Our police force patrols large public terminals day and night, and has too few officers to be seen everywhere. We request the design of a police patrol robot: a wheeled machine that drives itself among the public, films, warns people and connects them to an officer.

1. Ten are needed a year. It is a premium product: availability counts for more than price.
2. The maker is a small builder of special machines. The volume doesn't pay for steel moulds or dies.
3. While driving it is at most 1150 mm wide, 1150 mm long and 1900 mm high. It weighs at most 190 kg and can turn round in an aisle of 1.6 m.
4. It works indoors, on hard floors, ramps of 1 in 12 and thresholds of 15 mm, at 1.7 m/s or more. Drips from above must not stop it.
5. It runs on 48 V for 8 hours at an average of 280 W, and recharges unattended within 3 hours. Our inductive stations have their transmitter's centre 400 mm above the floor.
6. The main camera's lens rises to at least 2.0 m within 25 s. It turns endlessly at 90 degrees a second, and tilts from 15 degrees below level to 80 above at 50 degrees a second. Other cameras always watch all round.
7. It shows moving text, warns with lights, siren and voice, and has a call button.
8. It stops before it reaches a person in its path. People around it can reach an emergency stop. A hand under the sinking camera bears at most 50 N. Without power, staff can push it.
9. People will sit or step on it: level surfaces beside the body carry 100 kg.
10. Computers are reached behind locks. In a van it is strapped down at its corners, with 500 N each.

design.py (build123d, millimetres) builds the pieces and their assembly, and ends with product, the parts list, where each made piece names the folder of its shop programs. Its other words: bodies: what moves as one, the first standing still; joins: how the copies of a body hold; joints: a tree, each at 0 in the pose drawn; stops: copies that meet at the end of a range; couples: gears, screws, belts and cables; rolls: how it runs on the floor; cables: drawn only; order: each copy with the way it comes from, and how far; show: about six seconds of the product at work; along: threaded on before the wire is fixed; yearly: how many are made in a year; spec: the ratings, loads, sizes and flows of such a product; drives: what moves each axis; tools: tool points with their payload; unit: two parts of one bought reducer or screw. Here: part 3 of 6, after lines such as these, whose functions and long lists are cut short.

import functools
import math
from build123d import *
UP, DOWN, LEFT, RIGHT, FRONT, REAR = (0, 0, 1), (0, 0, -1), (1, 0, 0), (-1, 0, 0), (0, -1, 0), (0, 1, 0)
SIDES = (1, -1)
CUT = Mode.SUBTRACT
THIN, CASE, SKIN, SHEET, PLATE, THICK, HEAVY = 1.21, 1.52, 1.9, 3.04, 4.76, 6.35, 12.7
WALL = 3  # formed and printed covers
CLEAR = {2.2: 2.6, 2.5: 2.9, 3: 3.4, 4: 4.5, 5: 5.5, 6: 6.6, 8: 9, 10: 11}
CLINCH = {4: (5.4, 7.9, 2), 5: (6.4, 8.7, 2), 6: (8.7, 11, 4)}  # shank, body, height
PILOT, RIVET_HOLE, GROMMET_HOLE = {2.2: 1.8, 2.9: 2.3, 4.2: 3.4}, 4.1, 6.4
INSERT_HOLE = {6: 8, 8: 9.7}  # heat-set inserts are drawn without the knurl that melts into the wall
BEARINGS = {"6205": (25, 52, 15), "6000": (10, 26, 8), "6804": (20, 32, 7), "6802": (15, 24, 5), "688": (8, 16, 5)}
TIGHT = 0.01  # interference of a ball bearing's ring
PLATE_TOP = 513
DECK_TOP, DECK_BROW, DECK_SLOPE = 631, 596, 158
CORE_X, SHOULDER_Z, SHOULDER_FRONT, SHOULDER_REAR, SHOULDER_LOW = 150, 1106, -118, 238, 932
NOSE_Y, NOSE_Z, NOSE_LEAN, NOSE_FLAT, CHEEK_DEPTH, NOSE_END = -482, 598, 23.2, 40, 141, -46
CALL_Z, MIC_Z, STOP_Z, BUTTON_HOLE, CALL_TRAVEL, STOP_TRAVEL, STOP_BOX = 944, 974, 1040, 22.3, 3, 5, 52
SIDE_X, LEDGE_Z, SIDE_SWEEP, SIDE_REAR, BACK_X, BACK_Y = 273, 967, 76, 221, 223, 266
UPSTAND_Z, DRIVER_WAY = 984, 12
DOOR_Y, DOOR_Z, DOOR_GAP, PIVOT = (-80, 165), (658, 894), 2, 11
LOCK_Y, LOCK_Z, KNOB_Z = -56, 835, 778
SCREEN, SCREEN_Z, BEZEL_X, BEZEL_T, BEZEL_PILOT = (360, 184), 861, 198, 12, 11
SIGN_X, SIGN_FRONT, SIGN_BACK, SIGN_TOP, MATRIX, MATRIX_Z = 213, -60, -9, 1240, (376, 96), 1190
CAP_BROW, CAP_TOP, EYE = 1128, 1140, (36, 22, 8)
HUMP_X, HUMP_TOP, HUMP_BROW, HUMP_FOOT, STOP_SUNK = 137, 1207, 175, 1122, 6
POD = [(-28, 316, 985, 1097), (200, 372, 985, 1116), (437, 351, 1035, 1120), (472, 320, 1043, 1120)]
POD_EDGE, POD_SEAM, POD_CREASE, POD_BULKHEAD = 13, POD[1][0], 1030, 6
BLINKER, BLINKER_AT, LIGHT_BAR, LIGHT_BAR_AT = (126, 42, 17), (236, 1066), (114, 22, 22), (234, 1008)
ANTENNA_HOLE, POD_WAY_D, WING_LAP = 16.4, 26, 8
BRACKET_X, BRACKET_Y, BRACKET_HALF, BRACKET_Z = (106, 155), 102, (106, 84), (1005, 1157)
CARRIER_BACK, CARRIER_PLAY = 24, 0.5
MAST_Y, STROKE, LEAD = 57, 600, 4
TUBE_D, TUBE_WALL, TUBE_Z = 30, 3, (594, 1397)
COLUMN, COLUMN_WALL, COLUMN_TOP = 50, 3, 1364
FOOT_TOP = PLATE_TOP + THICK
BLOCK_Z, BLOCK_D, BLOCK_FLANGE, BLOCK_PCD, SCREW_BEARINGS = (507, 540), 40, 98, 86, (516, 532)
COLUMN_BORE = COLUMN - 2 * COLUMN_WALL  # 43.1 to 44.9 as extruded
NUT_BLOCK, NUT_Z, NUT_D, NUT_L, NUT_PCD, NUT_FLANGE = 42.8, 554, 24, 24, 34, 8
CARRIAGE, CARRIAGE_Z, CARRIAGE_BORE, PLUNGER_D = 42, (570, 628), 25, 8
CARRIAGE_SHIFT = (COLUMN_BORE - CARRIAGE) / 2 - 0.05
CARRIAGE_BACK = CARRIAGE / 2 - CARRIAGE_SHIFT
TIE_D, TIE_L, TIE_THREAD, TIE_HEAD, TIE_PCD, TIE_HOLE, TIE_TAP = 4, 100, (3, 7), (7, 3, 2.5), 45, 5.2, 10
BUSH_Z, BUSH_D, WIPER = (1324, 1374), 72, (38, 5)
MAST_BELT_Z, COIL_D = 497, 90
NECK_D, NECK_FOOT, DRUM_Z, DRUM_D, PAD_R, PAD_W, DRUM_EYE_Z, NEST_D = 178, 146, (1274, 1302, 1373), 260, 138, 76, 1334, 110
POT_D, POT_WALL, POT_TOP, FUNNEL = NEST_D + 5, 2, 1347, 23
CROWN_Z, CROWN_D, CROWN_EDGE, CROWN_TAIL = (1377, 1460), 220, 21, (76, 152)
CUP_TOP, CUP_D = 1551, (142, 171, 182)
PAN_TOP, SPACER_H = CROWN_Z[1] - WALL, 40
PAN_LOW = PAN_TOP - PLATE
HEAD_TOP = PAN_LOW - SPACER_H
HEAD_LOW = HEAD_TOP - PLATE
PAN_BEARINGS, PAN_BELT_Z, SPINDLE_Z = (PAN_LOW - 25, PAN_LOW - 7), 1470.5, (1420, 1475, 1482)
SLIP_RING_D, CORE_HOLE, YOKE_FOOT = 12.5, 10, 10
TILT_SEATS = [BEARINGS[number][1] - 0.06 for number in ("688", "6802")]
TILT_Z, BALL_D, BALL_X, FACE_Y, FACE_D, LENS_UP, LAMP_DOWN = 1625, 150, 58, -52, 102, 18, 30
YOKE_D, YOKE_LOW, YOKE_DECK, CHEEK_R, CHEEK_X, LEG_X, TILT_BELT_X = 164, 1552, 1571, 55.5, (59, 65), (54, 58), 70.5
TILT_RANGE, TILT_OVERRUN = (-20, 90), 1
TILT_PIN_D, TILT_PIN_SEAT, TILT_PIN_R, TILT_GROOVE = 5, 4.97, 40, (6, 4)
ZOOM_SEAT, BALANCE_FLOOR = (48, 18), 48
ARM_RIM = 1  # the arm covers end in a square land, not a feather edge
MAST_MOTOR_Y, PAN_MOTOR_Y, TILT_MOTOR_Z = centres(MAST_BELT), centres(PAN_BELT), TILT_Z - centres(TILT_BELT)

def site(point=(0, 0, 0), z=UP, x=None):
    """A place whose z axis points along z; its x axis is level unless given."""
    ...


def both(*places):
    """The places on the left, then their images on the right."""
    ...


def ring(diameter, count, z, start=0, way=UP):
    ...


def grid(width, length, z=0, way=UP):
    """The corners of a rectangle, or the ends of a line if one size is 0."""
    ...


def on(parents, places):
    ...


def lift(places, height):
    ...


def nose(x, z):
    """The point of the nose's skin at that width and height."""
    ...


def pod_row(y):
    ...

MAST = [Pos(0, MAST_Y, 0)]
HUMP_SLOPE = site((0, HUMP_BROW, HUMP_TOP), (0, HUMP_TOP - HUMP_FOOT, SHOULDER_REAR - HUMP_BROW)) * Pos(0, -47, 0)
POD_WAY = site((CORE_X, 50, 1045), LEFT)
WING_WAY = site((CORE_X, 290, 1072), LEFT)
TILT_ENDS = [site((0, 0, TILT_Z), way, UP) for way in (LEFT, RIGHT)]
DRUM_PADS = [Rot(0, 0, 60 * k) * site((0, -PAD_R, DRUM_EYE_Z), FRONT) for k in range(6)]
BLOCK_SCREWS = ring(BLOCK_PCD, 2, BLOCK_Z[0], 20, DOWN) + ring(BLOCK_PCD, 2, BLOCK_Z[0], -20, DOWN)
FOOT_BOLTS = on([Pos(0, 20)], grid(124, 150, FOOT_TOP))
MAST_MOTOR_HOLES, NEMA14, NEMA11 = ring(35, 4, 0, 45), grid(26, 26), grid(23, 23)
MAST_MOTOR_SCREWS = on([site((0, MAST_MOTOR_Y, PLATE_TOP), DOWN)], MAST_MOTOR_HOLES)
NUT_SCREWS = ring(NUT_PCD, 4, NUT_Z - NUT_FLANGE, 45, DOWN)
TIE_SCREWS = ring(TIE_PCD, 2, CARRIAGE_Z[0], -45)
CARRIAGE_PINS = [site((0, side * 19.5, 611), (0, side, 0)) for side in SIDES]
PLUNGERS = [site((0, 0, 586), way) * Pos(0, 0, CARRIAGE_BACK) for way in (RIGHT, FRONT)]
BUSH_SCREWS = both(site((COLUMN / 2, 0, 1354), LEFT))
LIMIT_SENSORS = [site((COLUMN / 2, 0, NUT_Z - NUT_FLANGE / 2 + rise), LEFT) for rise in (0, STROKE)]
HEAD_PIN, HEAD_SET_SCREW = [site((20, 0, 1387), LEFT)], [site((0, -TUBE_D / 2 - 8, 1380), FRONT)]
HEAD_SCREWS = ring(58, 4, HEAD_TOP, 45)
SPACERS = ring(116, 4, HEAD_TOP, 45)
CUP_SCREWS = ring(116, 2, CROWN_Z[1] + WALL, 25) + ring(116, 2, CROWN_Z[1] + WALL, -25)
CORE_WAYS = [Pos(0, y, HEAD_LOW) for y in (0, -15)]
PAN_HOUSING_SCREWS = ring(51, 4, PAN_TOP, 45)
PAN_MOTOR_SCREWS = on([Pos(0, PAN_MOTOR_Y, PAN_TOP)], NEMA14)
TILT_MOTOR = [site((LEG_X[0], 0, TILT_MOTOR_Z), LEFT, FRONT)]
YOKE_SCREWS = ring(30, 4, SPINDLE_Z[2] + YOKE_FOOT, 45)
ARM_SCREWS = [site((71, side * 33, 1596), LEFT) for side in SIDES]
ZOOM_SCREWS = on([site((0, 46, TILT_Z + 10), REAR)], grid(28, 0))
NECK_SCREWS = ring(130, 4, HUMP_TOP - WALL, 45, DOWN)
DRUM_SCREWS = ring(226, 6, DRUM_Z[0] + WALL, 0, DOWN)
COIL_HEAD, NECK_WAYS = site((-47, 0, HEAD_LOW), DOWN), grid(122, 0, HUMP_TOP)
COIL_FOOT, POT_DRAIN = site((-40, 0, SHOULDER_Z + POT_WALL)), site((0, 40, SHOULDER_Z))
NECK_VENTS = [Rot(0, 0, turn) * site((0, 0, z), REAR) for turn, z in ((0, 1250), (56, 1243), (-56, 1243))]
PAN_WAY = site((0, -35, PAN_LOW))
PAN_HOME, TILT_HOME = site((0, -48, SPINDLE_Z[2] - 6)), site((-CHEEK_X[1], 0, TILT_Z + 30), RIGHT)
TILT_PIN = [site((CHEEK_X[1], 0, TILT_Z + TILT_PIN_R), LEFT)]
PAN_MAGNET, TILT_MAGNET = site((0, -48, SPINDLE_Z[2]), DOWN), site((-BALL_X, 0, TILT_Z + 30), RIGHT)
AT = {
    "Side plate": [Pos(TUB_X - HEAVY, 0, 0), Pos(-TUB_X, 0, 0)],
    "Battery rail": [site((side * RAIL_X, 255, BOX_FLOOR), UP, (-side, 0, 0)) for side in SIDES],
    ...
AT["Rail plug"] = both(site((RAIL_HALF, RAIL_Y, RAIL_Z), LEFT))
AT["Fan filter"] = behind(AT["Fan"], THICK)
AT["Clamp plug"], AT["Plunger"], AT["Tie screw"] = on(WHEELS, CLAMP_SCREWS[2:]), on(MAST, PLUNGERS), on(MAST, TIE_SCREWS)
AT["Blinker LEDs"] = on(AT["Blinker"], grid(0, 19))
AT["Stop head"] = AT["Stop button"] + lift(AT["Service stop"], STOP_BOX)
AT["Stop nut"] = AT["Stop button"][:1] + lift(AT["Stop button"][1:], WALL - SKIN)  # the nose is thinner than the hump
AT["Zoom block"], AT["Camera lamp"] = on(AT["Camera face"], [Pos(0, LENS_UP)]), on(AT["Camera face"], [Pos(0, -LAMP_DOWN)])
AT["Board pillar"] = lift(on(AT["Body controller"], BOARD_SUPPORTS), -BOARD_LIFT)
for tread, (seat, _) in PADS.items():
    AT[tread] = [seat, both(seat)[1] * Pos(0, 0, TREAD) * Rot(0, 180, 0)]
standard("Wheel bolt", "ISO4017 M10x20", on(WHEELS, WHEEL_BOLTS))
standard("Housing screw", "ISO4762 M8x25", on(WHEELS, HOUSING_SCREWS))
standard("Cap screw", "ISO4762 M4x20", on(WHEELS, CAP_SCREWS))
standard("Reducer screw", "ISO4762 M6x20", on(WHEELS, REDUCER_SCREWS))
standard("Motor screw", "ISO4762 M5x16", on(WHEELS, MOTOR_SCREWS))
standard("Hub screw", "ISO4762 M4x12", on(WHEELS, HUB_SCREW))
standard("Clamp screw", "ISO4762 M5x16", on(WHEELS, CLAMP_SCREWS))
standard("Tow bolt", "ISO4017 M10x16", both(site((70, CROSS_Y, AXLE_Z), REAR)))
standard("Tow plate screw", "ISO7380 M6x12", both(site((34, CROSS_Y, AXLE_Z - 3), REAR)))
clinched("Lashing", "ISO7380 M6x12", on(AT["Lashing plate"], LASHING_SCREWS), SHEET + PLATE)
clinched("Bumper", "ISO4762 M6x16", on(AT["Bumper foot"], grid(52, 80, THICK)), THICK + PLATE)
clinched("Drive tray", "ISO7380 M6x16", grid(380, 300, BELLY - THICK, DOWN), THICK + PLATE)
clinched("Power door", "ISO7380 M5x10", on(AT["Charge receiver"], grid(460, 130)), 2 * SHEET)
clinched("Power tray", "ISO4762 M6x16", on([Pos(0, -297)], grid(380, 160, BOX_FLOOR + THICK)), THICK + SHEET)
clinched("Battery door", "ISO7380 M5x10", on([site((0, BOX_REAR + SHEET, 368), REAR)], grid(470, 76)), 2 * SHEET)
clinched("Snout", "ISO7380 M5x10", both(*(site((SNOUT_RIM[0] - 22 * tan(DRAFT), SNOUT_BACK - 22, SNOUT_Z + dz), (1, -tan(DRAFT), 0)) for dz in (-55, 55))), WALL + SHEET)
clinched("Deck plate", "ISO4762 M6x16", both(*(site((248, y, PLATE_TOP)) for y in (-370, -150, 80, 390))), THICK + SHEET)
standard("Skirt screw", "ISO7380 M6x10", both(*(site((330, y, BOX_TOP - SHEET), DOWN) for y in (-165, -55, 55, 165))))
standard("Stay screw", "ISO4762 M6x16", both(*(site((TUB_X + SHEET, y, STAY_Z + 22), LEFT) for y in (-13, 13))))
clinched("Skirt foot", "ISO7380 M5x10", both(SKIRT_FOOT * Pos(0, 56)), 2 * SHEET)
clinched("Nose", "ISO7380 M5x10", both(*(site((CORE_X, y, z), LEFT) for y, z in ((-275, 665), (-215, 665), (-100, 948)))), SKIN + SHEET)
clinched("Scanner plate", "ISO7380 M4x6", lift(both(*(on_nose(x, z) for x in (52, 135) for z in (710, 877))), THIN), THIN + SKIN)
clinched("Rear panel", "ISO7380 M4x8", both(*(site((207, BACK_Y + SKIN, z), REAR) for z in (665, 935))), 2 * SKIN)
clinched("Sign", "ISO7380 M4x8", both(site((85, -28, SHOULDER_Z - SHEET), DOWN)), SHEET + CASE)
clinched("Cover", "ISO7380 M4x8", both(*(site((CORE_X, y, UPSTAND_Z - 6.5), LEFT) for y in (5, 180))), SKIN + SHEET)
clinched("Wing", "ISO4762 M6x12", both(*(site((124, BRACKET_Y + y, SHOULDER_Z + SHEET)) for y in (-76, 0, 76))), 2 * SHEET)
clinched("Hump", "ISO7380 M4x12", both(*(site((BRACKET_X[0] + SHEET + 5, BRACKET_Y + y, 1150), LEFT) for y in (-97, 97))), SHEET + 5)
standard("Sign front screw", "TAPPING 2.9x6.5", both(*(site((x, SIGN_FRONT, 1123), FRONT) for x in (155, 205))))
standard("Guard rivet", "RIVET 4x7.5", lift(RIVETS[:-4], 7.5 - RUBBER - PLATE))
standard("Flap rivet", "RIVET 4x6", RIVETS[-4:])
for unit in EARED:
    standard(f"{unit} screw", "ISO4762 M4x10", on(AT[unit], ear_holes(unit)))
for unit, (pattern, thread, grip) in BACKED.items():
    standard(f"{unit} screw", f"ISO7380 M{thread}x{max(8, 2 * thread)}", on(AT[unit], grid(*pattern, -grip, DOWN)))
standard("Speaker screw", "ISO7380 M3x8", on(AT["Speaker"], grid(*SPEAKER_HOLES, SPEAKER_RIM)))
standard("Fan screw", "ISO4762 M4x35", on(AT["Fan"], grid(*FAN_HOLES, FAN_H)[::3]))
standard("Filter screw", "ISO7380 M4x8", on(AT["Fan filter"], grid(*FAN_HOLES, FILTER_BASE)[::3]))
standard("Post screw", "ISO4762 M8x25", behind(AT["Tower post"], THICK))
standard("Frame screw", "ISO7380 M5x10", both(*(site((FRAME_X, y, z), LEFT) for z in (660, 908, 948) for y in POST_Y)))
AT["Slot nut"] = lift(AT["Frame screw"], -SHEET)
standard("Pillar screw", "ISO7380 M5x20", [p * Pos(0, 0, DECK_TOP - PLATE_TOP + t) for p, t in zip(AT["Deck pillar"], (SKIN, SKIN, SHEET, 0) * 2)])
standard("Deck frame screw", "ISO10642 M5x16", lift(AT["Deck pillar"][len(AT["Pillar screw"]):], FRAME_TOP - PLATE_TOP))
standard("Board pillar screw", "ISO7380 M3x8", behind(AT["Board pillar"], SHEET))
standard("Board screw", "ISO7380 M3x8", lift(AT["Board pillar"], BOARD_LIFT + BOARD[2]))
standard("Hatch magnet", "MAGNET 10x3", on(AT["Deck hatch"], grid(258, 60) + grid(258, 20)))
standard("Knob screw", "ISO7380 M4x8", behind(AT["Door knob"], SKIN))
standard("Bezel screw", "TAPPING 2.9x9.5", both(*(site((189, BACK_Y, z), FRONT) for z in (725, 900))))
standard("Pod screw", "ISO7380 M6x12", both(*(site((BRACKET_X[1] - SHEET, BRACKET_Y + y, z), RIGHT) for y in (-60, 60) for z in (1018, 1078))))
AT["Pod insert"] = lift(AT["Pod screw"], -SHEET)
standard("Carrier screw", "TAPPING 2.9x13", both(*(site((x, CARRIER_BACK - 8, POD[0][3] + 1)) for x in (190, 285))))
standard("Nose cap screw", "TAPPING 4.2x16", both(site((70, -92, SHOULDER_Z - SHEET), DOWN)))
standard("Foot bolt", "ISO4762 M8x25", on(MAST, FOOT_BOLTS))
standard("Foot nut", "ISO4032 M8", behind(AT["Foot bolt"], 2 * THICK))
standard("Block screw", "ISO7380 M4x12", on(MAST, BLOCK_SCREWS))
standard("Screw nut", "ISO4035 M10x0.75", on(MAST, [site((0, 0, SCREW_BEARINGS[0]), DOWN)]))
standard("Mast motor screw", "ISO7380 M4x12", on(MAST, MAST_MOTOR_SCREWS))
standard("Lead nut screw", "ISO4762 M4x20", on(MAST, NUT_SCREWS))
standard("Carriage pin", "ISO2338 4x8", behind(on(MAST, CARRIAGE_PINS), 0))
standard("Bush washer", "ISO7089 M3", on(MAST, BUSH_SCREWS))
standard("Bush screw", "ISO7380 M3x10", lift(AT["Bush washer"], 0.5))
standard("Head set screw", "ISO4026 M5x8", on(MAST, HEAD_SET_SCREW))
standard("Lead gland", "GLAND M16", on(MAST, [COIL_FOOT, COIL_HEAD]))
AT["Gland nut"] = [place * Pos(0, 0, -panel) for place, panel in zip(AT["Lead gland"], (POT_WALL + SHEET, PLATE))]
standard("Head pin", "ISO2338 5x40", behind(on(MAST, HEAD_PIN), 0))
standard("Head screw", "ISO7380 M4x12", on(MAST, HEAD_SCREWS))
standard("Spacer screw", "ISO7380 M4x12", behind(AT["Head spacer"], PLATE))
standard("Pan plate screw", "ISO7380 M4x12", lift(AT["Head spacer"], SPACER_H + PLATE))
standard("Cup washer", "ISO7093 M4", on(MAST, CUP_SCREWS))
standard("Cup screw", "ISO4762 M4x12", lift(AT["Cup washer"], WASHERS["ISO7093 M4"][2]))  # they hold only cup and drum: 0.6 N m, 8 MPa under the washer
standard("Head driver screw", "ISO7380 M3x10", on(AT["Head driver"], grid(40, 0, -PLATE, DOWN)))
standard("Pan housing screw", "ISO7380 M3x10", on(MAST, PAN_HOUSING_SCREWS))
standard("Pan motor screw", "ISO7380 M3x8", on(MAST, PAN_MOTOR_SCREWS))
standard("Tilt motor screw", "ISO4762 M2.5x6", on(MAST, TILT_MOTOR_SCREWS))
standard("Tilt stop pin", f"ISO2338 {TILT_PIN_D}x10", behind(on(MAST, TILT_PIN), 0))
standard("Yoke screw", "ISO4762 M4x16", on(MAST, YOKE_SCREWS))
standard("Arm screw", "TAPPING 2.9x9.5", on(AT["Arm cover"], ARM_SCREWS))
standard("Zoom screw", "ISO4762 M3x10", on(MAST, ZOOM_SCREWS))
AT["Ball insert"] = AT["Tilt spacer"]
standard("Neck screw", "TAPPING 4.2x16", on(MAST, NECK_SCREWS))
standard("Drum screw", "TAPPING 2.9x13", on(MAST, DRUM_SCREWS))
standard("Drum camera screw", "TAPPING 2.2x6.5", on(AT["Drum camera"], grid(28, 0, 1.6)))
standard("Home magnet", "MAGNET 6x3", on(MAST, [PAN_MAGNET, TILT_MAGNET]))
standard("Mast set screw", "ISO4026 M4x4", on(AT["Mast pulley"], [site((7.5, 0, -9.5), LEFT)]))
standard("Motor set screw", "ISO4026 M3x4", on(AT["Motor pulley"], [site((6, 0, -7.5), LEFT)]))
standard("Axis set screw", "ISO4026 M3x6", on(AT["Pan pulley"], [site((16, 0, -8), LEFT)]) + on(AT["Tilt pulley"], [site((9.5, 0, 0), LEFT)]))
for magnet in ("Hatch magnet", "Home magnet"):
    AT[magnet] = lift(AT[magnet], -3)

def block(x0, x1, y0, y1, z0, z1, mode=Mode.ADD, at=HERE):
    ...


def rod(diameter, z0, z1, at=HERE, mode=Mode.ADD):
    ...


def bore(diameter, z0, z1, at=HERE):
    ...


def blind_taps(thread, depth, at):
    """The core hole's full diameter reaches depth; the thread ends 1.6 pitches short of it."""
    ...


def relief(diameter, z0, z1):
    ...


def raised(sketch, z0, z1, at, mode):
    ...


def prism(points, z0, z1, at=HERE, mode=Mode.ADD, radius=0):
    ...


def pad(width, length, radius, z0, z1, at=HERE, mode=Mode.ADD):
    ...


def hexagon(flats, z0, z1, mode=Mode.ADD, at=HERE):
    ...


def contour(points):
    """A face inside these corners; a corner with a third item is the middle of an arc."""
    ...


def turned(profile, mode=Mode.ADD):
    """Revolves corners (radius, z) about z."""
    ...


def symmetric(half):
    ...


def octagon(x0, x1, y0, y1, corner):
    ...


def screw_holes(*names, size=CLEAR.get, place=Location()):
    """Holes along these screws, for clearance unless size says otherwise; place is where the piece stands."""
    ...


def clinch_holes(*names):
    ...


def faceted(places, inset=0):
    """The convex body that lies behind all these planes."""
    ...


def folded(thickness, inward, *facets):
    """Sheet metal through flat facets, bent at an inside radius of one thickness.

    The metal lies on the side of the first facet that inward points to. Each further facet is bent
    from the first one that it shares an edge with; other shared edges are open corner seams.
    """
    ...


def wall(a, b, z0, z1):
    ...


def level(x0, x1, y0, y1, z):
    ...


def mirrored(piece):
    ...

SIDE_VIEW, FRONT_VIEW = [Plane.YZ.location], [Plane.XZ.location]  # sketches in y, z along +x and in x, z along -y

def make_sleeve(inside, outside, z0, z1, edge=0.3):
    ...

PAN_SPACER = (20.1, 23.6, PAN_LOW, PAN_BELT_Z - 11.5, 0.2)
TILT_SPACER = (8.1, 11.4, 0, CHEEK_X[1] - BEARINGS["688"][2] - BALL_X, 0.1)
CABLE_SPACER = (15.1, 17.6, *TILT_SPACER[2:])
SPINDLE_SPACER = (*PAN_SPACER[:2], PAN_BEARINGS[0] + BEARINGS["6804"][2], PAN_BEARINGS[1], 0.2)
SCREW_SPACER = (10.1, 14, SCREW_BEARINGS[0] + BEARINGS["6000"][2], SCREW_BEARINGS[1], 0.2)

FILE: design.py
def make_left_cover():
    def front(x, z):
        return (x, nose(CORE_X, z).Y + 2 + (x - CORE_X) * SIDE_SWEEP / (SIDE_X - CORE_X), z)

    inner = CORE_X + 1.5
    side = [front(SIDE_X, DECK_TOP), (SIDE_X, SIDE_REAR, DECK_TOP), (SIDE_X, SIDE_REAR, LEDGE_Z), front(SIDE_X, LEDGE_Z)]
    face = [front(inner, DECK_TOP + 1), front(SIDE_X, DECK_TOP + 1), front(SIDE_X, LEDGE_Z), front(inner, LEDGE_Z)]
    ledge = [front(CORE_X, LEDGE_Z), front(SIDE_X, LEDGE_Z), (SIDE_X, SIDE_REAR, LEDGE_Z), (BACK_X, BACK_Y, LEDGE_Z), (CORE_X, BACK_Y, LEDGE_Z)]
    upstand = wall((CORE_X, NOSE_END + 1), (CORE_X, BACK_Y - 3), LEDGE_Z, UPSTAND_Z)
    with BuildPart() as part:
        folded(SKIN, RIGHT, side, face, wall((SIDE_X, SIDE_REAR), (BACK_X, BACK_Y), DECK_TOP + 0.5, LEDGE_Z), wall((BACK_X, BACK_Y), (196, BACK_Y), DECK_TOP + 0.5, LEDGE_Z),
               ledge, upstand, level(212, SIDE_X, -85, 212, DECK_TOP))
        block(SIDE_X - 3, SIDE_X + 1, *DOOR_Y, *DOOR_Z, CUT)
        bore(DRIVER_WAY, 1, LEDGE_Z - DECK_TOP, AT["Pillar screw"][:2])  # under the pod
        screw_holes("Pillar screw", "Cover screw")
        clinch_holes("Rear panel nut")
    return part.part


def make_right_cover():
    return mirrored(make_left_cover())


def make_door():
    lock = [site((0, LOCK_Y, LOCK_Z), LEFT)]
    with BuildSketch() as lock_hole:  # cam lock 16, flats 13.5
        Circle(8.1)
        Rectangle(20, 13.7, mode=Mode.INTERSECT)
    with BuildPart() as part:
        pad(DOOR_Y[1] - DOOR_Y[0] - 2 * DOOR_GAP, DOOR_Z[1] - DOOR_Z[0] - 2 * DOOR_GAP, 2, 0, SKIN, [site((0, sum(DOOR_Y) / 2, sum(DOOR_Z) / 2), LEFT)])
        raised(lock_hole.sketch, 0, SKIN, lock, CUT)
        screw_holes("Knob screw", place=AT["Door"][0])
    return part.part


def make_door_stop():
    with BuildPart() as part:
        pad(28, 70, 3, 0, SKIN)
    return part.part


def make_hinge_pin():
    with BuildPart() as part:
        block(-6, PIVOT - SKIN, -14, 14, -12, -1)
        rod(10, -1, 3.9)
        rod(5, 3.9, 18)
    return part.part


def make_hinge_eye():
    with BuildPart() as part:
        rod(12, 4, 20)
        block(0, PIVOT - SKIN, -6, 6, 4, 20)
        bore(5.1, 4, 20)
    return part.part


def make_lock_barrel():
    with BuildPart() as part:
        rod(16, -16, 0)
        block(-9, 9, -6.75, 6.75, -16, 0, Mode.INTERSECT)
        turned([(0, 0), (9.5, 0), (9.5, 1), (8, 2), (0, 2)])
        bore(11.1, -16, 2)
    return part.part


def make_lock_plug():
    with BuildPart() as part:
        rod(11, -16.1, 2)
        prism([(-7, -18.1), (16, -18.1), (22, -SKIN - 2.3), (32, -SKIN - 2.3), (32, -SKIN - 0.3), (20.6, -SKIN - 0.3), (14.6, -16.1), (-7, -16.1)], -6.5, 6.5, FRONT_VIEW)
        block(-0.8, 0.8, -3.5, 3.5, -8, 2, CUT)
    return part.part


def make_panel_nut(thread, flats, panel):
    with BuildPart() as part:
        hexagon(flats, -panel - 3, -panel)
        bore(thread, -panel - 3, -panel)
    return part.part


def make_door_knob():
    with BuildPart() as part:
        turned([(0, 0), (6, 0), (5, 7), (10, 10), (10, 13), (6, 15.4, "arc"), (0, 16.4)])
        bore(4, 0, 9)
    return part.part


def make_rear_panel():
    with BuildPart() as part:
        prism(symmetric([(BACK_X - 3, DECK_TOP + 1), (BACK_X - 3, LEDGE_Z), (CORE_X, LEDGE_Z), (CORE_X, 996)]), -BACK_Y, -BACK_Y - SKIN, FRONT_VIEW, radius=2)
        screw_holes("Rear panel screw", "Rear screen screw")
        bore(CLEAR[3], -3, 1, AT["Bezel screw"])
        bore(24, -3, 0, AT["Rear screen"])
        bore(8, -12, 0, AT["Light sensor"][1:])
    return part.part


def make_screen_bezel():
    with BuildPart() as part:
        prism(symmetric([(159, 697), (159, DECK_TOP + 2), (BEZEL_X, DECK_TOP + 2), (BEZEL_X, LEDGE_Z)]), -BACK_Y - SKIN, -BACK_Y - SKIN - BEZEL_T, FRONT_VIEW, radius=3)
        pad(SCREEN[0] + 1, SCREEN[1] + 1, 1, 0, BEZEL_T, AT["Rear screen"], CUT)
        pad(EYE[0] + 7, EYE[1] + 7, 2, -EYE[2], BEZEL_T, AT["Light sensor"][1:], CUT)
        bore(PILOT[2.9], -BEZEL_PILOT, 0, AT["Bezel screw"])
    return part.part


def make_sign_case():
    with BuildPart() as part:
        folded(CASE, FRONT, wall((-SIGN_X, SIGN_BACK), (SIGN_X, SIGN_BACK), SHOULDER_Z, SIGN_TOP), *(wall((s * SIGN_X, SIGN_BACK), (s * SIGN_X, SIGN_FRONT), SHOULDER_Z, SIGN_TOP) for s in SIDES),
               level(-SIGN_X, SIGN_X, SIGN_FRONT, SIGN_BACK, SIGN_TOP), level(-135, 135, -41, SIGN_BACK, SHOULDER_Z))
        screw_holes("LED matrix screw")
        clinch_holes("Sign nut")
    return part.part


def make_sign_front():
    x, top, edge, sill = SIGN_X - CASE, SIGN_TOP - CASE, MATRIX[0] / 2 + 0.5, MATRIX_Z - MATRIX[1] / 2 - 0.5
    with BuildPart() as part:
        prism(symmetric([(x, SHOULDER_Z), (x, top), (edge, top), (edge, sill)]), -SIGN_FRONT - CASE, -SIGN_FRONT, FRONT_VIEW)
        pad(EYE[0] + 0.6, EYE[1] + 0.6, 1, -2, 1, AT["Light sensor"][:1], CUT)
        bore(PILOT[2.9], -CASE, 0, AT["Sign front screw"])
    return part.part

def make_hump():
    planes = [site((0, 0, HUMP_TOP)), site((0, SIGN_BACK + 0.5, 0), FRONT), site((0, SHOULDER_REAR, 0), REAR), HUMP_SLOPE,
              *both(site((HUMP_X, 0, 0), LEFT), site((HUMP_X, 0, HUMP_TOP - 20), (20, 0, 12)), site((HUMP_X - 12, HUMP_BROW, HUMP_TOP), (20, 11, 6)))]
    well = octagon(-36, 36, -30, 30, 12)
    with BuildPart() as wells:
        rod(14, -5, 30, AT["Hump screw"])
        add(faceted(planes, 1), mode=Mode.INTERSECT)
    with BuildPart() as part:
        add(faceted(planes))
        add(faceted(planes, WALL), mode=CUT)
        split(bisect_by=Plane.XY.offset(SHOULDER_Z))
        prism(octagon(-41, 41, -35, 35, 6), -2, 1.5, [HUMP_SLOPE])  # the stop button's guard
        prism(octagon(-39, 39, -33, 33, 13), -STOP_SUNK - WALL, -1, [HUMP_SLOPE])
        prism(well, -STOP_SUNK, 2, [HUMP_SLOPE], CUT)
        bore(BUTTON_HOLE, -5, 1, AT["Stop button"][:1])
        add(wells.part)
        bore(CLEAR[4], -5, 0, AT["Hump screw"])
        bore(8.4, 0, 30, AT["Hump screw"])
        block(BRACKET_X[0], BRACKET_X[1], -BRACKET_HALF[0] - 0.5, BRACKET_HALF[0] + 0.5, SHOULDER_Z, SHOULDER_Z + SHEET + 0.2, CUT, AT["Wing bracket"])
        bore(POT_D + 1, HUMP_TOP - 5, HUMP_TOP, MAST)
        bore(4.8, -4, 0, AT["Neck screw"])
        bore(12, -WALL, 0, on(MAST, NECK_WAYS))
    return part.part


# ---------------------------------------------------------------- Wing

def pod_section(y, inset):
    _, x, low, high = pod_row(y)
    a, b, low, high, edge = CORE_X + inset, x - inset, low + inset, high - inset, POD_EDGE - 0.5 * inset
    return Plane.XZ.offset(-y) * contour([(a, low), (b - edge, low), (b, low + edge), (b, high - edge), (b - edge, high), (a, high)])


def pod_loft(stations, inset, mode=Mode.ADD):
    loft([pod_section(y, inset) for y in stations], ruled=True, mode=mode)


def pod_mouth(inset, end, mode=Mode.ADD):
    extrude(pod_section(POD[0][0], inset), amount=end - POD[0][0], dir=REAR, mode=mode)


def pod_prow():
    tip, _, low, high = POD[0]
    prism([(tip - 5, low - 5), (tip + 15, low - 5), (tip + 0.5, POD_CREASE), (tip + 22, high + 8), (tip - 5, high + 8)], 0, 400, SIDE_VIEW, CUT)


def make_wing_bracket():
    """Hangs a pod on the shoulder's top, and takes the hump's screws"""
    (inner, outer), (long, short), top = (BRACKET_X[0] + SHEET, BRACKET_X[1]), BRACKET_HALF, SHOULDER_Z + SHEET
    place = AT["Wing bracket"][0]
    with BuildPart() as part:
        folded(SHEET, DOWN, level(inner, outer, -long, long, top), wall((inner, -long), (inner, long), top, BRACKET_Z[1]), wall((outer, -short), (outer, short), BRACKET_Z[0], top))
        bore(POD_WAY_D, 0, 6, [seat.inverse() * way for seat, way in zip(AT["Wing bracket"], both(POD_WAY))])
        screw_holes("Wing screw", "Pod screw", place=place)
        bore(CLINCH[4][0], -SHEET, 0, on([place.inverse()], AT["Hump nut"]))
    return part.part


def make_left_pod():
    half, seat = BRACKET_HALF[1] + 0.3, AT["Wing bracket"][:1]
    with BuildPart() as cheek:
        pod_loft((CARRIER_BACK, POD_SEAM - 13), 1)
        block(CORE_X, BRACKET_X[1] + WALL, 0, POD_SEAM, BRACKET_Z[0] - 4, SIGN_TOP, Mode.INTERSECT)
    with BuildPart() as mouth:
        pod_mouth(WALL, CARRIER_BACK)
        pod_mouth(2 * WALL, CARRIER_BACK + WALL)
        split(bisect_by=Plane.YZ.offset(BRACKET_X[1] + WALL))
    with BuildPart() as part:
        pod_loft((POD[0][0], POD_SEAM), 0)
        pod_prow()
        pod_loft((CARRIER_BACK + WALL, POD_SEAM), WALL, CUT)
        add(cheek.part)
        add(mouth.part, mode=CUT)
        block(CORE_X, BRACKET_X[1], -half, half, BRACKET_Z[0] - 0.5, SIGN_TOP, CUT, seat)
        rod(16, -14, -1, AT["Pod insert"][:4])
        bore(INSERT_HOLE[6], -14, 0, AT["Pod insert"])
        bore(POD_WAY_D, 0, 9, [POD_WAY])
        bore(CLEAR[3], -5, 0, AT["Carrier screw"])
        bore(6.6, 0, 5, AT["Carrier screw"])
    return part.part


def make_left_carrier():
    """The pod's face: it draws out forward with both lamps."""
    with BuildPart() as part:
        pod_mouth(WALL + CARRIER_PLAY, CARRIER_BACK)
        pod_mouth(2 * WALL, CARRIER_BACK, CUT)
        pod_mouth(WALL + 1, POD_BULKHEAD + WALL)
        block(-5, 5, POD_BULKHEAD + 8 - CARRIER_BACK, 6, -16, -5, at=AT["Carrier screw"][:2])
        split(bisect_by=Plane.YZ.offset(BRACKET_X[1] + WALL + CARRIER_PLAY))
        pod_prow()
        for name, (width, tall, _) in (("Blinker", BLINKER), ("Light bar", LIGHT_BAR)):
            pad(width + 1, tall + 1, 6, 0, 40, AT[name][:1], CUT)
            bore(12, -WALL, 0, AT[name])
        screw_holes("Blinker screw", "Light bar screw")
        bore(PILOT[2.9], -16, 0, AT["Carrier screw"])
    return part.part


def make_right_carrier():
    return mirrored(make_left_carrier())


def make_right_pod():
    return mirrored(make_left_pod())


def wing_outline(inset):
    front, rear = SHOULDER_REAR + 1 + inset, POD[3][0] - 6 - inset
    sill = pod_row(front + 10)[2] + inset
    return [(front, sill), (front + 10, sill), (rear - 12, pod_row(rear - 12)[2] + inset), (rear, pod_row(rear)[2] + 12 + inset), (rear, POD[3][3] - 6 - inset),
            (rear - 6, POD[3][3] - inset), (POD[2][0], POD[2][3] - inset), (front, pod_row(front)[3] - inset)]


def make_left_tail():
    """The pod is parted at its crease to fit the printer"""
    with BuildPart() as part:
        pod_loft([row[0] for row in POD[1:]], 0)
        pod_loft((POD_SEAM - 12, POD_SEAM), WALL + 0.2)  # glued lap
        pod_loft((POD_SEAM - 12, POD_SEAM), 2 * WALL, CUT)
        loft([pod_section(POD_SEAM, 2 * WALL), pod_section(POD_SEAM + 12, WALL), pod_section(POD[2][0], WALL), pod_section(POD[3][0] - WALL, WALL + 1)], ruled=True, mode=CUT)
        bore(ANTENNA_HOLE, -5, 1, AT["Satellite antenna"])
        prism(wing_outline(WALL + 0.25), CORE_X - WING_LAP, CORE_X, SIDE_VIEW)  # glued into the wing's centre
        prism(wing_outline(2 * WALL), CORE_X - WING_LAP, CORE_X, SIDE_VIEW, CUT)
        bore(POD_WAY_D, 0, WALL + 1, [WING_WAY])
    return part.part


def make_right_tail():
    return mirrored(make_left_tail())


def make_wing_centre():
    with BuildPart() as part:
        prism(wing_outline(0), -CORE_X, CORE_X, SIDE_VIEW)
        prism(wing_outline(WALL), -CORE_X, CORE_X, SIDE_VIEW, CUT)
        prism(symmetric([(70, -40), (110, 0), (70, 40)]), -1, 5, [site((0, SHOULDER_REAR + 1, 1055), REAR)], CUT)  # cable way
        bore(ANTENNA_HOLE, -5, 1, AT["Radio antenna"])
        bore(8.4, -5, 1, AT["Rear camera"])
    return part.part


# ---------------------------------------------------------------- Mast

def make_mast_foot():
    with BuildPart() as part:
        pad(150, 180, 10, PLATE_TOP, FOOT_TOP, [Pos(0, 20)])
        bore(BLOCK_D + 0.3, PLATE_TOP, FOOT_TOP)
        bore(23.5, PLATE_TOP, FOOT_TOP, [Pos(0, MAST_MOTOR_Y)])
        bore(CLEAR[8], -THICK, 0, FOOT_BOLTS)
        bore(CLEAR[5], -THICK, 0, MAST_MOTOR_SCREWS)  # the motor shifts 0.75 each way to tighten the belt
        bore(4, -14, 0, BLOCK_SCREWS)
    return part.part


def make_mast_column():
    half, inner = COLUMN / 2, COLUMN_BORE / 2
    with BuildPart() as part:
        block(-half, half, -half, half, FOOT_TOP, COLUMN_TOP)
        block(-inner, inner, -inner, inner, FOOT_TOP, COLUMN_TOP, CUT)
        bore(CLEAR[3], -4, 0, BUSH_SCREWS)
        bore(8, -4, 0, LIMIT_SENSORS)
    return part.part


def two_seats(number, low, high, z0, z1, shoulder):
    """A bore from z1 down to z0 with a bearing seat at each end of its shoulder."""
    seat, width = BEARINGS[number][1] / 2, BEARINGS[number][2]
    return [(seat + 0.5, z1), (seat, z1 - 0.5), (seat, high), (shoulder / 2, high), (shoulder / 2, low + width), (seat, low + width), (seat, z0 + 0.5), (seat + 0.5, z0)]


BLOCK_OUTSIDE = [(BLOCK_FLANGE / 2, BLOCK_Z[0]), (BLOCK_FLANGE / 2, PLATE_TOP), (BLOCK_D / 2, PLATE_TOP), (BLOCK_D / 2, BLOCK_Z[1] - 1), (BLOCK_D / 2 - 1, BLOCK_Z[1])]
BLOCK_INSIDE = two_seats("6000", *SCREW_BEARINGS, *BLOCK_Z, 22)  # 26 H7


def make_bearing_block():
    with BuildPart() as part:
        turned(BLOCK_OUTSIDE + BLOCK_INSIDE)
        bore(CLEAR[4], -7, 0, BLOCK_SCREWS)
    return part.part


def make_screw_spacer():
    return make_sleeve(*SCREW_SPACER)


def make_lead_screw():
    with BuildPart() as part:
        rod(16, BLOCK_Z[1] + 3, NUT_Z + STROKE + 46)
        rod(14, BLOCK_Z[1], BLOCK_Z[1] + 3)
        rod(10 + TIGHT, SCREW_BEARINGS[0] + 1, BLOCK_Z[1])
        rod(10, SCREW_BEARINGS[0] - 8, SCREW_BEARINGS[0] + 1)
        rod(8, MAST_BELT_Z - 14, SCREW_BEARINGS[0])
        block(3.5, 5, -4, 4, MAST_BELT_Z - 14, MAST_BELT_Z, CUT)
    return part.part


def make_lead_nut():
    with BuildPart() as part:
        rod(42, NUT_Z - NUT_FLANGE, NUT_Z)
        add(make_sleeve(14, NUT_D - 0.1, NUT_Z - 1, NUT_Z + NUT_L, 1))
        bore(16.1, NUT_Z - NUT_FLANGE, NUT_Z + NUT_L)
        bore(CLEAR[4], -NUT_FLANGE, 0, NUT_SCREWS)
    return part.part


CARRIAGE_R, TUBE_SEAT = 4, TUBE_D + 0.2


def make_nut_block():
    """Keeps the lead nut from turning. The carriage stands on it and can lift off as far as the tie screws' heads:
    a hand under the upper drum bears only the mast's weight, and a mast that sticks is pulled down."""
    with BuildPart() as part:
        pad(NUT_BLOCK, NUT_BLOCK, CARRIAGE_R, NUT_Z, CARRIAGE_Z[0])
        bore(NUT_D, NUT_Z, CARRIAGE_Z[0])
        bore(4, NUT_Z - NUT_FLANGE - CARRIAGE_Z[0], 0, NUT_SCREWS)
        blind_taps(TIE_THREAD[0], TIE_TAP, TIE_SCREWS)
    return part.part


def make_carriage():
    """Two plungers of 10 N press it into one corner of the column, whatever the bore's size: no play, and no yaw under 0.34 N m."""
    with BuildPart() as part:
        pad(CARRIAGE, CARRIAGE, CARRIAGE_R, *CARRIAGE_Z, [Pos(CARRIAGE_SHIFT, CARRIAGE_SHIFT)])
        bore(CARRIAGE_BORE, *CARRIAGE_Z)
        bore(TUBE_SEAT, TUBE_Z[0], CARRIAGE_Z[1])
        bore(4, -10, 5, CARRIAGE_PINS)
        bore(PLUNGER_D - 0.1, -12, 0, PLUNGERS)
        bore(TIE_HOLE, 0, TIE_L, TIE_SCREWS)
    return part.part


def make_tie_screw():
    (d, length), (wide, high, key) = TIE_THREAD, TIE_HEAD
    with BuildPart() as part:
        rod(TIE_D, 0, TIE_L)
        rod(d, -length, 0)
        rod(wide, TIE_L, TIE_L + high)
        ends = part.edges().filter_by(GeomType.CIRCLE).sort_by(Axis.Z)
        chamfer([ends[0], ends[-1]], 0.3)
        hexagon(key, TIE_L + 1, TIE_L + high, CUT)
    return part.part


def make_plunger():
    """Its ball is drawn pressed in by half its travel."""
    reach = COLUMN_BORE / 2 - CARRIAGE_BACK
    with BuildPart() as part:
        turned([(0, -8), (PLUNGER_D / 2 - 0.5, -8), (PLUNGER_D / 2 - 0.01, -7.5), (PLUNGER_D / 2 - 0.01, 0), (4.25, 0), (4.25, 1), (2.3, 1), (1.25, reach - 0.25, "arc"), (0, reach)])
    return part.part


def make_mast_tube():
    with BuildPart() as part:
        rod(TUBE_D, *TUBE_Z)
        bore(TUBE_D - 2 * TUBE_WALL, *TUBE_Z)
        bore(3.98, -12, 0, CARRIAGE_PINS)
        bore(5, -40, 0, HEAD_PIN)
    return part.part


STOP_SLEEVE = (35, 2.4, CARRIAGE_Z[1], BUSH_Z[0] - STROKE)


def make_stop_sleeve():
    outside, thick, low, top = STOP_SLEEVE
    with BuildPart() as part:
        rod(outside, low, top)
        bore(outside - 2 * thick, low, top)
    return part.part


# The spigot is turned 0.1 under its own column's measured bore. The flange covers the column's corners, and its cone leads the coiled lead past them
BUSH_R, BUSH_BORE, WIPER_AT = COLUMN_BORE / 2 - 0.05, TUBE_D + 0.15, BUSH_Z[1] - WIPER[1] - 1.5
BUSH_OUTSIDE = [(BUSH_R - 1, BUSH_Z[0]), (BUSH_R, BUSH_Z[0] + 1), (BUSH_R, COLUMN_TOP), (BUSH_D / 2, COLUMN_TOP), (BUSH_D / 2, BUSH_Z[1] - 8), (BUSH_D / 2 - 8, BUSH_Z[1])]
BUSH_INSIDE = [(18, BUSH_Z[1]), (17.5, BUSH_Z[1] - 0.5), (17.5, WIPER_AT), (BUSH_BORE / 2, WIPER_AT), (BUSH_BORE / 2, BUSH_Z[0] + 0.5), (BUSH_BORE / 2 + 0.5, BUSH_Z[0])]


def make_guide_bush():
    with BuildPart() as part:
        turned(BUSH_OUTSIDE + BUSH_INSIDE)
        bore(WIPER[0], WIPER_AT, WIPER_AT + WIPER[1])
        bore(3, -12, 0, BUSH_SCREWS)
    return part.part


# The slip ring's leads turn round in the recess under the head plate
HEAD_OUTSIDE = [(24.5, BUSH_Z[1]), (25, BUSH_Z[1] + 0.5), (25, TUBE_Z[1] + 3), (35, TUBE_Z[1] + 3), (35, HEAD_LOW)]
HEAD_INSIDE = [(21.5, HEAD_LOW), (21.5, TUBE_Z[1] + 2.5), (12, TUBE_Z[1] + 2.5), (12, TUBE_Z[1]), (TUBE_SEAT / 2, TUBE_Z[1]), (TUBE_SEAT / 2, BUSH_Z[1] + 0.6), (TUBE_SEAT / 2 + 0.6, BUSH_Z[1])]


def make_head_flange():
    with BuildPart() as part:
        turned(HEAD_OUTSIDE + HEAD_INSIDE)
        bore(4, -14, 0, HEAD_SCREWS)
        bore(4.98, -46, 6, HEAD_PIN)
        bore(5, -10, 3, HEAD_SET_SCREW)  # takes up the socket's play
    return part.part


def make_coil_pot():
    """The coiled lead stacks in it. It is bedded in sealant on the shoulder and round the column, so what falls through the drum stays here or leaves by the drain hose"""
    floor = SHOULDER_Z + POT_WALL
    with BuildPart() as part:
        rod(POT_D, SHOULDER_Z, POT_TOP)
        chamfer(part.edges().group_by(Axis.Z)[-1], 1)
        bore(POT_D - 2 * POT_WALL, floor, POT_TOP)
        pad(COLUMN + 4.4, COLUMN + 4.4, 2, floor, floor + 15)
        block(-COLUMN / 2 - 0.2, COLUMN / 2 + 0.2, -COLUMN / 2 - 0.2, COLUMN / 2 + 0.2, SHOULDER_Z, POT_TOP, CUT)
        bore(16.3, -POT_WALL, 0, [COIL_FOOT])
        bore(6.2, 0, POT_WALL, [POT_DRAIN])
        bore(20, 0, POT_D, LIMIT_SENSORS[1:])
    return part.part


def make_drain_nipple():
    with BuildPart() as part:
        turned([(2, -18), (2.5, -18), (3, -15), (3, POT_WALL), (6, POT_WALL), (6, POT_WALL + 0.6), (2, POT_WALL + 0.6)])
    return part.part


def make_limit_sensor():
    with BuildPart() as part:
        rod(8, -2.8, 28)
        hexagon(13, 0, 4)
    return part.part


def make_small_motor(side, length, boss, shaft, holes, thread, depth, square=True):
    """The case of a stepper or gear motor, behind its face at z = 0."""
    with BuildPart() as part:
        if square:
            prism(octagon(-side / 2, side / 2, -side / 2, side / 2, 2), -length, 0)
        else:
            rod(side, -length, 0)
        rod(boss, 0, 2)
        bore(shaft + 0.1, -5, 2)
        bore(side / 2 + 0.6, 4.9 - length, -4.9)
        bore(thread, -depth, 0, holes)
    return part.part


def make_small_rotor(side, length, shaft, reach):
    with BuildPart() as part:
        rod(side / 2, 5 - length, -5)
        rod(shaft, -5, reach)
        block(shaft / 2 - 0.5, shaft, -shaft, shaft, 5, reach, CUT)
    return part.part


# ---------------------------------------------------------------- Head

def drum_body(inset):
    """A round drum with a flat pad for each camera, chamfered above and below."""
    low, top, r, edge = DRUM_Z[0] + inset, DRUM_Z[2] - inset, DRUM_D / 2 - inset, 8
    half = PAD_W / 2 - inset / 2
    outlines = [Pos(0, 0, -inset - sunk) * contour(symmetric([(half + wide, low + lip - DRUM_EYE_Z), (half + wide, top - lip - DRUM_EYE_Z)])) for sunk, wide, lip in ((0, 0, 9), (16, 9, 0), (34, 9, 0))]
    with BuildPart() as body:
        turned([(0, low), (r - edge, low), (r, low + edge), (r, top - edge), (r - edge, top), (0, top)])
        for place in DRUM_PADS:
            loft([place * outline for outline in outlines], ruled=True)
    return body.part


def neck_body(inset):
    with BuildPart() as body:
        turned([(0, HUMP_TOP + inset), (NECK_FOOT / 2 - inset / 2, HUMP_TOP + inset), (NECK_D / 2 - inset, HUMP_TOP + 22 + inset / 2), (NECK_D / 2 - inset, DRUM_Z[0] + 1 + inset), (0, DRUM_Z[0] + 1 + inset)])
        block(-100, 100, -100, SIGN_BACK + 1 - MAST_Y + inset, HUMP_TOP, SIGN_TOP + 1 + inset, CUT)  # room for the sign
    return body.part


def make_neck():
    with BuildPart() as part:
        add(drum_body(0))
        add(drum_body(WALL), mode=CUT)
        split(bisect_by=Plane.XY.offset(DRUM_Z[1]), keep=Keep.BOTTOM)
        add(neck_body(0))
        add(neck_body(WALL), mode=CUT)
        rod(12, -22, -WALL - 1, NECK_SCREWS)
        rod(11, -WALL, 1, DRUM_SCREWS)
        bore(POT_D + 1, HUMP_TOP, HUMP_TOP + 5)
        bore(12, 0, WALL, NECK_WAYS)
        bore(9, 0, NECK_D, NECK_VENTS)
        bore(PILOT[4.2], -20, 0, NECK_SCREWS)
        bore(CLEAR[3], -4, 0, DRUM_SCREWS)
        bore(7, 0, 4, DRUM_SCREWS)
    return part.part


def make_camera_drum():
    throat, roof = NEST_D / 2, DRUM_Z[2]
    with BuildPart() as part:
        add(drum_body(0))
        add(drum_body(WALL), mode=CUT)
        split(bisect_by=Plane.XY.offset(DRUM_Z[1]))
        block(-4, 4, -4, 4, DRUM_Z[0] + WALL + 2 - DRUM_Z[2], -WALL, at=DRUM_SCREWS)
        pad(38, 22, 4, -9, -1, DRUM_PADS)
        bore(14.4, -10, 1, DRUM_PADS)
        bore(PILOT[2.2], -9, -2, on(DRUM_PADS, grid(28, 0)))
        bore(PILOT[2.9], -16, 0, DRUM_SCREWS)
        for wall_width, mode in ((4, Mode.ADD), (0, CUT)):  # funnel for the coiled lead
            turned([(0, roof - FUNNEL), (throat + wall_width, roof - FUNNEL), (throat + wall_width + FUNNEL, roof), (0, roof)], mode)
    return part.part


def make_head_plate():
    with BuildPart() as part:
        rod(168, HEAD_LOW, HEAD_TOP)
        bore(CLEAR[4], -PLATE, 0, HEAD_SCREWS + SPACERS)
        bore(16.3, -PLATE, 0, [COIL_HEAD])
        bore(CORE_HOLE, 0, PLATE, CORE_WAYS)
        screw_holes("Head driver screw", place=MAST[0])
    return part.part


def make_pan_plate():
    with BuildPart() as part:
        rod(152, PAN_LOW, PAN_TOP)
        bore(28, PAN_LOW, PAN_TOP)
        bore(23, PAN_LOW, PAN_TOP, [Pos(0, PAN_MOTOR_Y)])
        bore(GROMMET_HOLE, 0, PLATE, [PAN_WAY])
        bore(CLEAR[4], 0, 50, SPACERS)
        bore(4, -2 * WALL - PLATE, 0, CUP_SCREWS)
        bore(3.8, -PLATE, 0, PAN_HOUSING_SCREWS + PAN_MOTOR_SCREWS)  # the play tightens the belt
    return part.part


def belt_way(reach, z0, z1, rim=0, mode=CUT):
    pad(reach + 40 + 2 * rim, 56 + 2 * rim, 24 + rim, z0, z1, [Pos(0, reach / 2 - 20) * Rot(0, 0, 90)], mode)


def make_upper_drum():
    (low, top), r, (wide, reach) = CROWN_Z, CROWN_D / 2, CROWN_TAIL
    with BuildPart() as part:
        for inset, mode in ((0, Mode.ADD), (WALL, CUT)):
            turned([(0, low), (r - 19 - 1.4 * inset, low), (r - inset, low + CROWN_EDGE + inset / 2), (r - inset, top - CROWN_EDGE - inset / 2), (r - 19 - inset / 2, top - inset), (0, top - inset)], mode)
            prism(octagon(40, reach - inset, low + 1 + inset, top - 1 - inset, 8), inset - wide / 2, wide / 2 - inset, SIDE_VIEW, mode)  # bulge at the rear
        belt_way(PAN_MOTOR_Y + 18, PAN_TOP, top)
        bore(8, -1, 4, PAN_MOTOR_SCREWS + lift(SPACERS, SPACER_H + PLATE))
        bore(CLEAR[4], -2 * WALL, 0, CUP_SCREWS)
    return part.part


def make_camera_cup():
    low, (foot, belly, rim) = CROWN_Z[1], [d / 2 for d in CUP_D]
    middle = (low + CUP_TOP) / 2 - 4
    with BuildPart() as part:
        turned([(0, low), (foot, low), (belly, middle, "arc"), (rim, CUP_TOP), (rim - WALL, CUP_TOP), (belly - WALL, middle, "arc"), (foot - 1.5, low + WALL), (0, low + WALL)])
        pad(16, 14, 2, low - PAN_HOME.position.Z, 0, [PAN_HOME])
        belt_way(PAN_MOTOR_Y + 10, low, low + WALL + 5, 2, Mode.ADD)  # a kerb under the yoke's foot keeps water off the drive
        belt_way(PAN_MOTOR_Y + 10, low, low + WALL + 5)
        block(-6, 6, -3, 3, -1.5, 1.5, CUT, ring(2 * foot, 2, low + WALL))  # drains
        bore(CLEAR[4], -WALL, 0, CUP_SCREWS)
    return part.part


PAN_OUTSIDE = [(20.5, PAN_BEARINGS[0]), (21, PAN_BEARINGS[0] + 0.5), (21, PAN_LOW - 6), (30, PAN_LOW - 6), (30, PAN_LOW)]
PAN_INSIDE = two_seats("6804", *PAN_BEARINGS, PAN_BEARINGS[0], PAN_LOW, 29)  # 32 H7


def make_pan_housing():
    with BuildPart() as part:
        turned(PAN_OUTSIDE + PAN_INSIDE)
        bore(3, -12, 0, PAN_HOUSING_SCREWS)
    return part.part


SPINDLE_RELIEF = (18.4, PAN_BEARINGS[0] - 1, PAN_BEARINGS[0] + 1)
SPINDLE_OUTSIDE = [(9.3, SPINDLE_Z[0]), (10, SPINDLE_Z[0] + 0.7), (10, PAN_BEARINGS[0] - 0.7), (10 + TIGHT / 2, PAN_BEARINGS[0] + 0.7), (10 + TIGHT / 2, SPINDLE_Z[1]),
                   (20, SPINDLE_Z[1]), (20, SPINDLE_Z[2])]
SPINDLE_WAY = SLIP_RING_D + 0.1


def make_pan_spindle():
    """Bearing seats 20 k7, thread M20 x 1 for a KM4 nut."""
    with BuildPart() as part:
        turned([(0, SPINDLE_Z[0]), *SPINDLE_OUTSIDE, (0, SPINDLE_Z[2])])
        relief(*SPINDLE_RELIEF)
        bore(SPINDLE_WAY, SPINDLE_Z[0], SPINDLE_Z[2])
        bore(4, -18, 0, YOKE_SCREWS)
    return part.part


def make_pan_spacer():
    return make_sleeve(*PAN_SPACER)


def make_spindle_spacer():
    return make_sleeve(*SPINDLE_SPACER)


def make_slip_ring():
    with BuildPart() as part:
        rod(SLIP_RING_D, SPINDLE_Z[0], SPINDLE_Z[0] + 26)
        bore(6.1, SPINDLE_Z[0], SPINDLE_Z[0] + 20)
    return part.part


def make_slip_ring_core():
    with BuildPart() as part:
        rod(6, HEAD_LOW, SPINDLE_Z[0] + 19.8)
    return part.part


def yoke_body(inset):
    r = YOKE_D / 2 - inset
    with BuildPart() as body:
        turned([(0, YOKE_LOW), (r + 5, YOKE_LOW), (r + 1.3, YOKE_LOW + 14, "arc"), (r, YOKE_LOW + 30), (r, TILT_Z), (r * math.sqrt(0.5), TILT_Z + r * math.sqrt(0.5), "arc"), (0, TILT_Z + r)])
    return body.part.rotate(Axis.Z, 90)

def make_yoke():
    base = SPINDLE_Z[2]
    with BuildPart() as fork:
        with Locations((0, 0, TILT_Z)):
            Sphere(BALL_D / 2 + 1)
        block(-100, 100, -100, 100, YOKE_DECK, TILT_Z + 100)
        block(-CHEEK_X[0], CHEEK_X[0], -110, 110, base, TILT_Z + 110, Mode.INTERSECT)
    with BuildPart() as part:
        add(yoke_body(0))
        block(-CHEEK_X[1], CHEEK_X[1], -100, 100, base, TILT_Z + 100, Mode.INTERSECT)
        bore(56, YOKE_LOW, YOKE_DECK + 1)
        add(fork.part, mode=CUT)
        raised(contour([(-CHEEK_R, YOKE_DECK), (-CHEEK_R, TILT_Z), (0, TILT_Z + CHEEK_R, "arc"), (CHEEK_R, TILT_Z), (CHEEK_R, YOKE_DECK), (90, YOKE_DECK), (90, TILT_Z + 90),
                        (-90, TILT_Z + 90), (-90, YOKE_DECK)]), -70, 70, SIDE_VIEW, CUT)  # blunts the cheeks' edges
        rod(128, base, base + YOKE_FOOT)
        leg = [(22, 60), (LEG_X[1], 24), (LEG_X[1], -24), (LEG_X[0], -24), (LEG_X[0], 22), (20, 56)]
        prism(symmetric(leg), base, YOKE_LOW + 1)  # two legs joined by a rear wall
        rod(17, base, base + YOKE_FOOT + 5)  # keeps water off the slip ring
        bore(12, base, base + YOKE_FOOT + 5)
        bore(CLEAR[4], -YOKE_FOOT, 0, YOKE_SCREWS)
        bore(6.2, -3, 0, [PAN_MAGNET])
        for seat, end in zip(TILT_SEATS, TILT_ENDS):
            bore(round(seat) - 2.5, *CHEEK_X, [end])
            bore(seat, CHEEK_X[1] - BEARINGS["688"][2], CHEEK_X[1], [end])
        bore(TILT_PIN_SEAT, CHEEK_X[0] - CHEEK_X[1], 0, TILT_PIN)
        for d, places in ((22.6, both(*TILT_MOTOR)), (CLEAR[2.5], on(TILT_MOTOR, NEMA11))):  # slots to tighten the belt
            pad(d + 2.4, d, d / 2, 0, 5, on(places, [Rot(0, 0, 90)]), CUT)
        rod(8, -7, -2, both(*ARM_SCREWS))
        bore(PILOT[2.9], -10.5, 0, both(*ARM_SCREWS))
    return part.part


def make_arm_cover():
    with BuildPart() as room:
        add(yoke_body(2.4))
        bore(11, -2, 20, ARM_SCREWS)
    with BuildPart() as part:
        add(yoke_body(0))
        add(room.part, mode=CUT)
        split(bisect_by=Plane.YZ.offset(CHEEK_X[1] + ARM_RIM))
        extrude(part.faces().filter_by(Axis.X).sort_by(Axis.X)[0], amount=ARM_RIM, dir=RIGHT)
        bore(CLEAR[3], -3, 0, ARM_SCREWS)
        bore(6.6, 0, 15, ARM_SCREWS)
    return part.part


def ball_body(inset, flat=None):
    with BuildPart() as body:
        Sphere(BALL_D / 2 - inset, rotation=(0, 90, 0))
        Box(2 * (flat or BALL_X - inset), 200, 200, mode=Mode.INTERSECT)
    return body.part


def make_camera_ball():
    face = [site((0, FACE_Y, TILT_Z), FRONT)]
    with BuildPart() as ribs:  # cooling grooves over the crown
        block(-1.2, 1.2, -28, 45, TILT_Z + 40, TILT_Z + 80, at=[Pos(x, 0) for x in range(-30, 31, 6)])
        with Locations((0, 0, TILT_Z)):
            add(ball_body(1.5), mode=CUT)
    with BuildPart() as room:
        with Locations((0, 0, TILT_Z)):
            add(ball_body(4, BALL_X - 9))
        pad(*ZOOM_SEAT, 3, 40, 80, [site((0, 0, ZOOM_SCREWS[0].position.Z), REAR)], CUT)  # the zoom block's seat
        block(-60, 60, -80, 0, TILT_Z - 80, TILT_Z - BALANCE_FLOOR, CUT)  # a solid chin balances the zoom block
        block(-60, 60, -80, FACE_Y + 6, TILT_Z - 80, TILT_Z + 80, CUT)
    with BuildSketch() as groove:  # its ends meet the stop pin
        with BuildLine(mode=Mode.PRIVATE):
            sweep = CenterArc((0, 0), TILT_PIN_R, TILT_RANGE[0] - TILT_OVERRUN, TILT_RANGE[1] - TILT_RANGE[0] + 2 * TILT_OVERRUN)
        SlotArc(sweep, TILT_GROOVE[0])
    with BuildPart() as part:
        with Locations((0, 0, TILT_Z)):
            add(ball_body(0))
        split(bisect_by=Plane(face[0]), keep=Keep.BOTTOM)
        add([room.part, ribs.part], mode=CUT)
        bore(FACE_D + 0.4, -WALL, 0, face)
        bore(FACE_D - 8, -8, 0, face)
        bore(INSERT_HOLE[8], BALL_X - 10, BALL_X, TILT_ENDS[:1])
        bore(BEARINGS["6802"][0] + 0.2, BALL_X - 10, BALL_X, TILT_ENDS[1:])
        hexagon(TRUNNION_NUT[0] + 0.4, BALL_X - 10, TRUNNION_NUT[1], CUT, TILT_ENDS[1:])
        raised(groove.sketch, BALL_X - TILT_GROOVE[1], BALL_X, TILT_ENDS[:1], CUT)
        bore(6.2, -3, 0, [TILT_MAGNET])
        bore(CLEAR[3], -7, 0, ZOOM_SCREWS)
        bore(7, 0, 35, ZOOM_SCREWS)
    return part.part


def make_tilt_spacer():
    return make_sleeve(*TILT_SPACER)


def make_cable_spacer():
    return make_sleeve(*CABLE_SPACER)
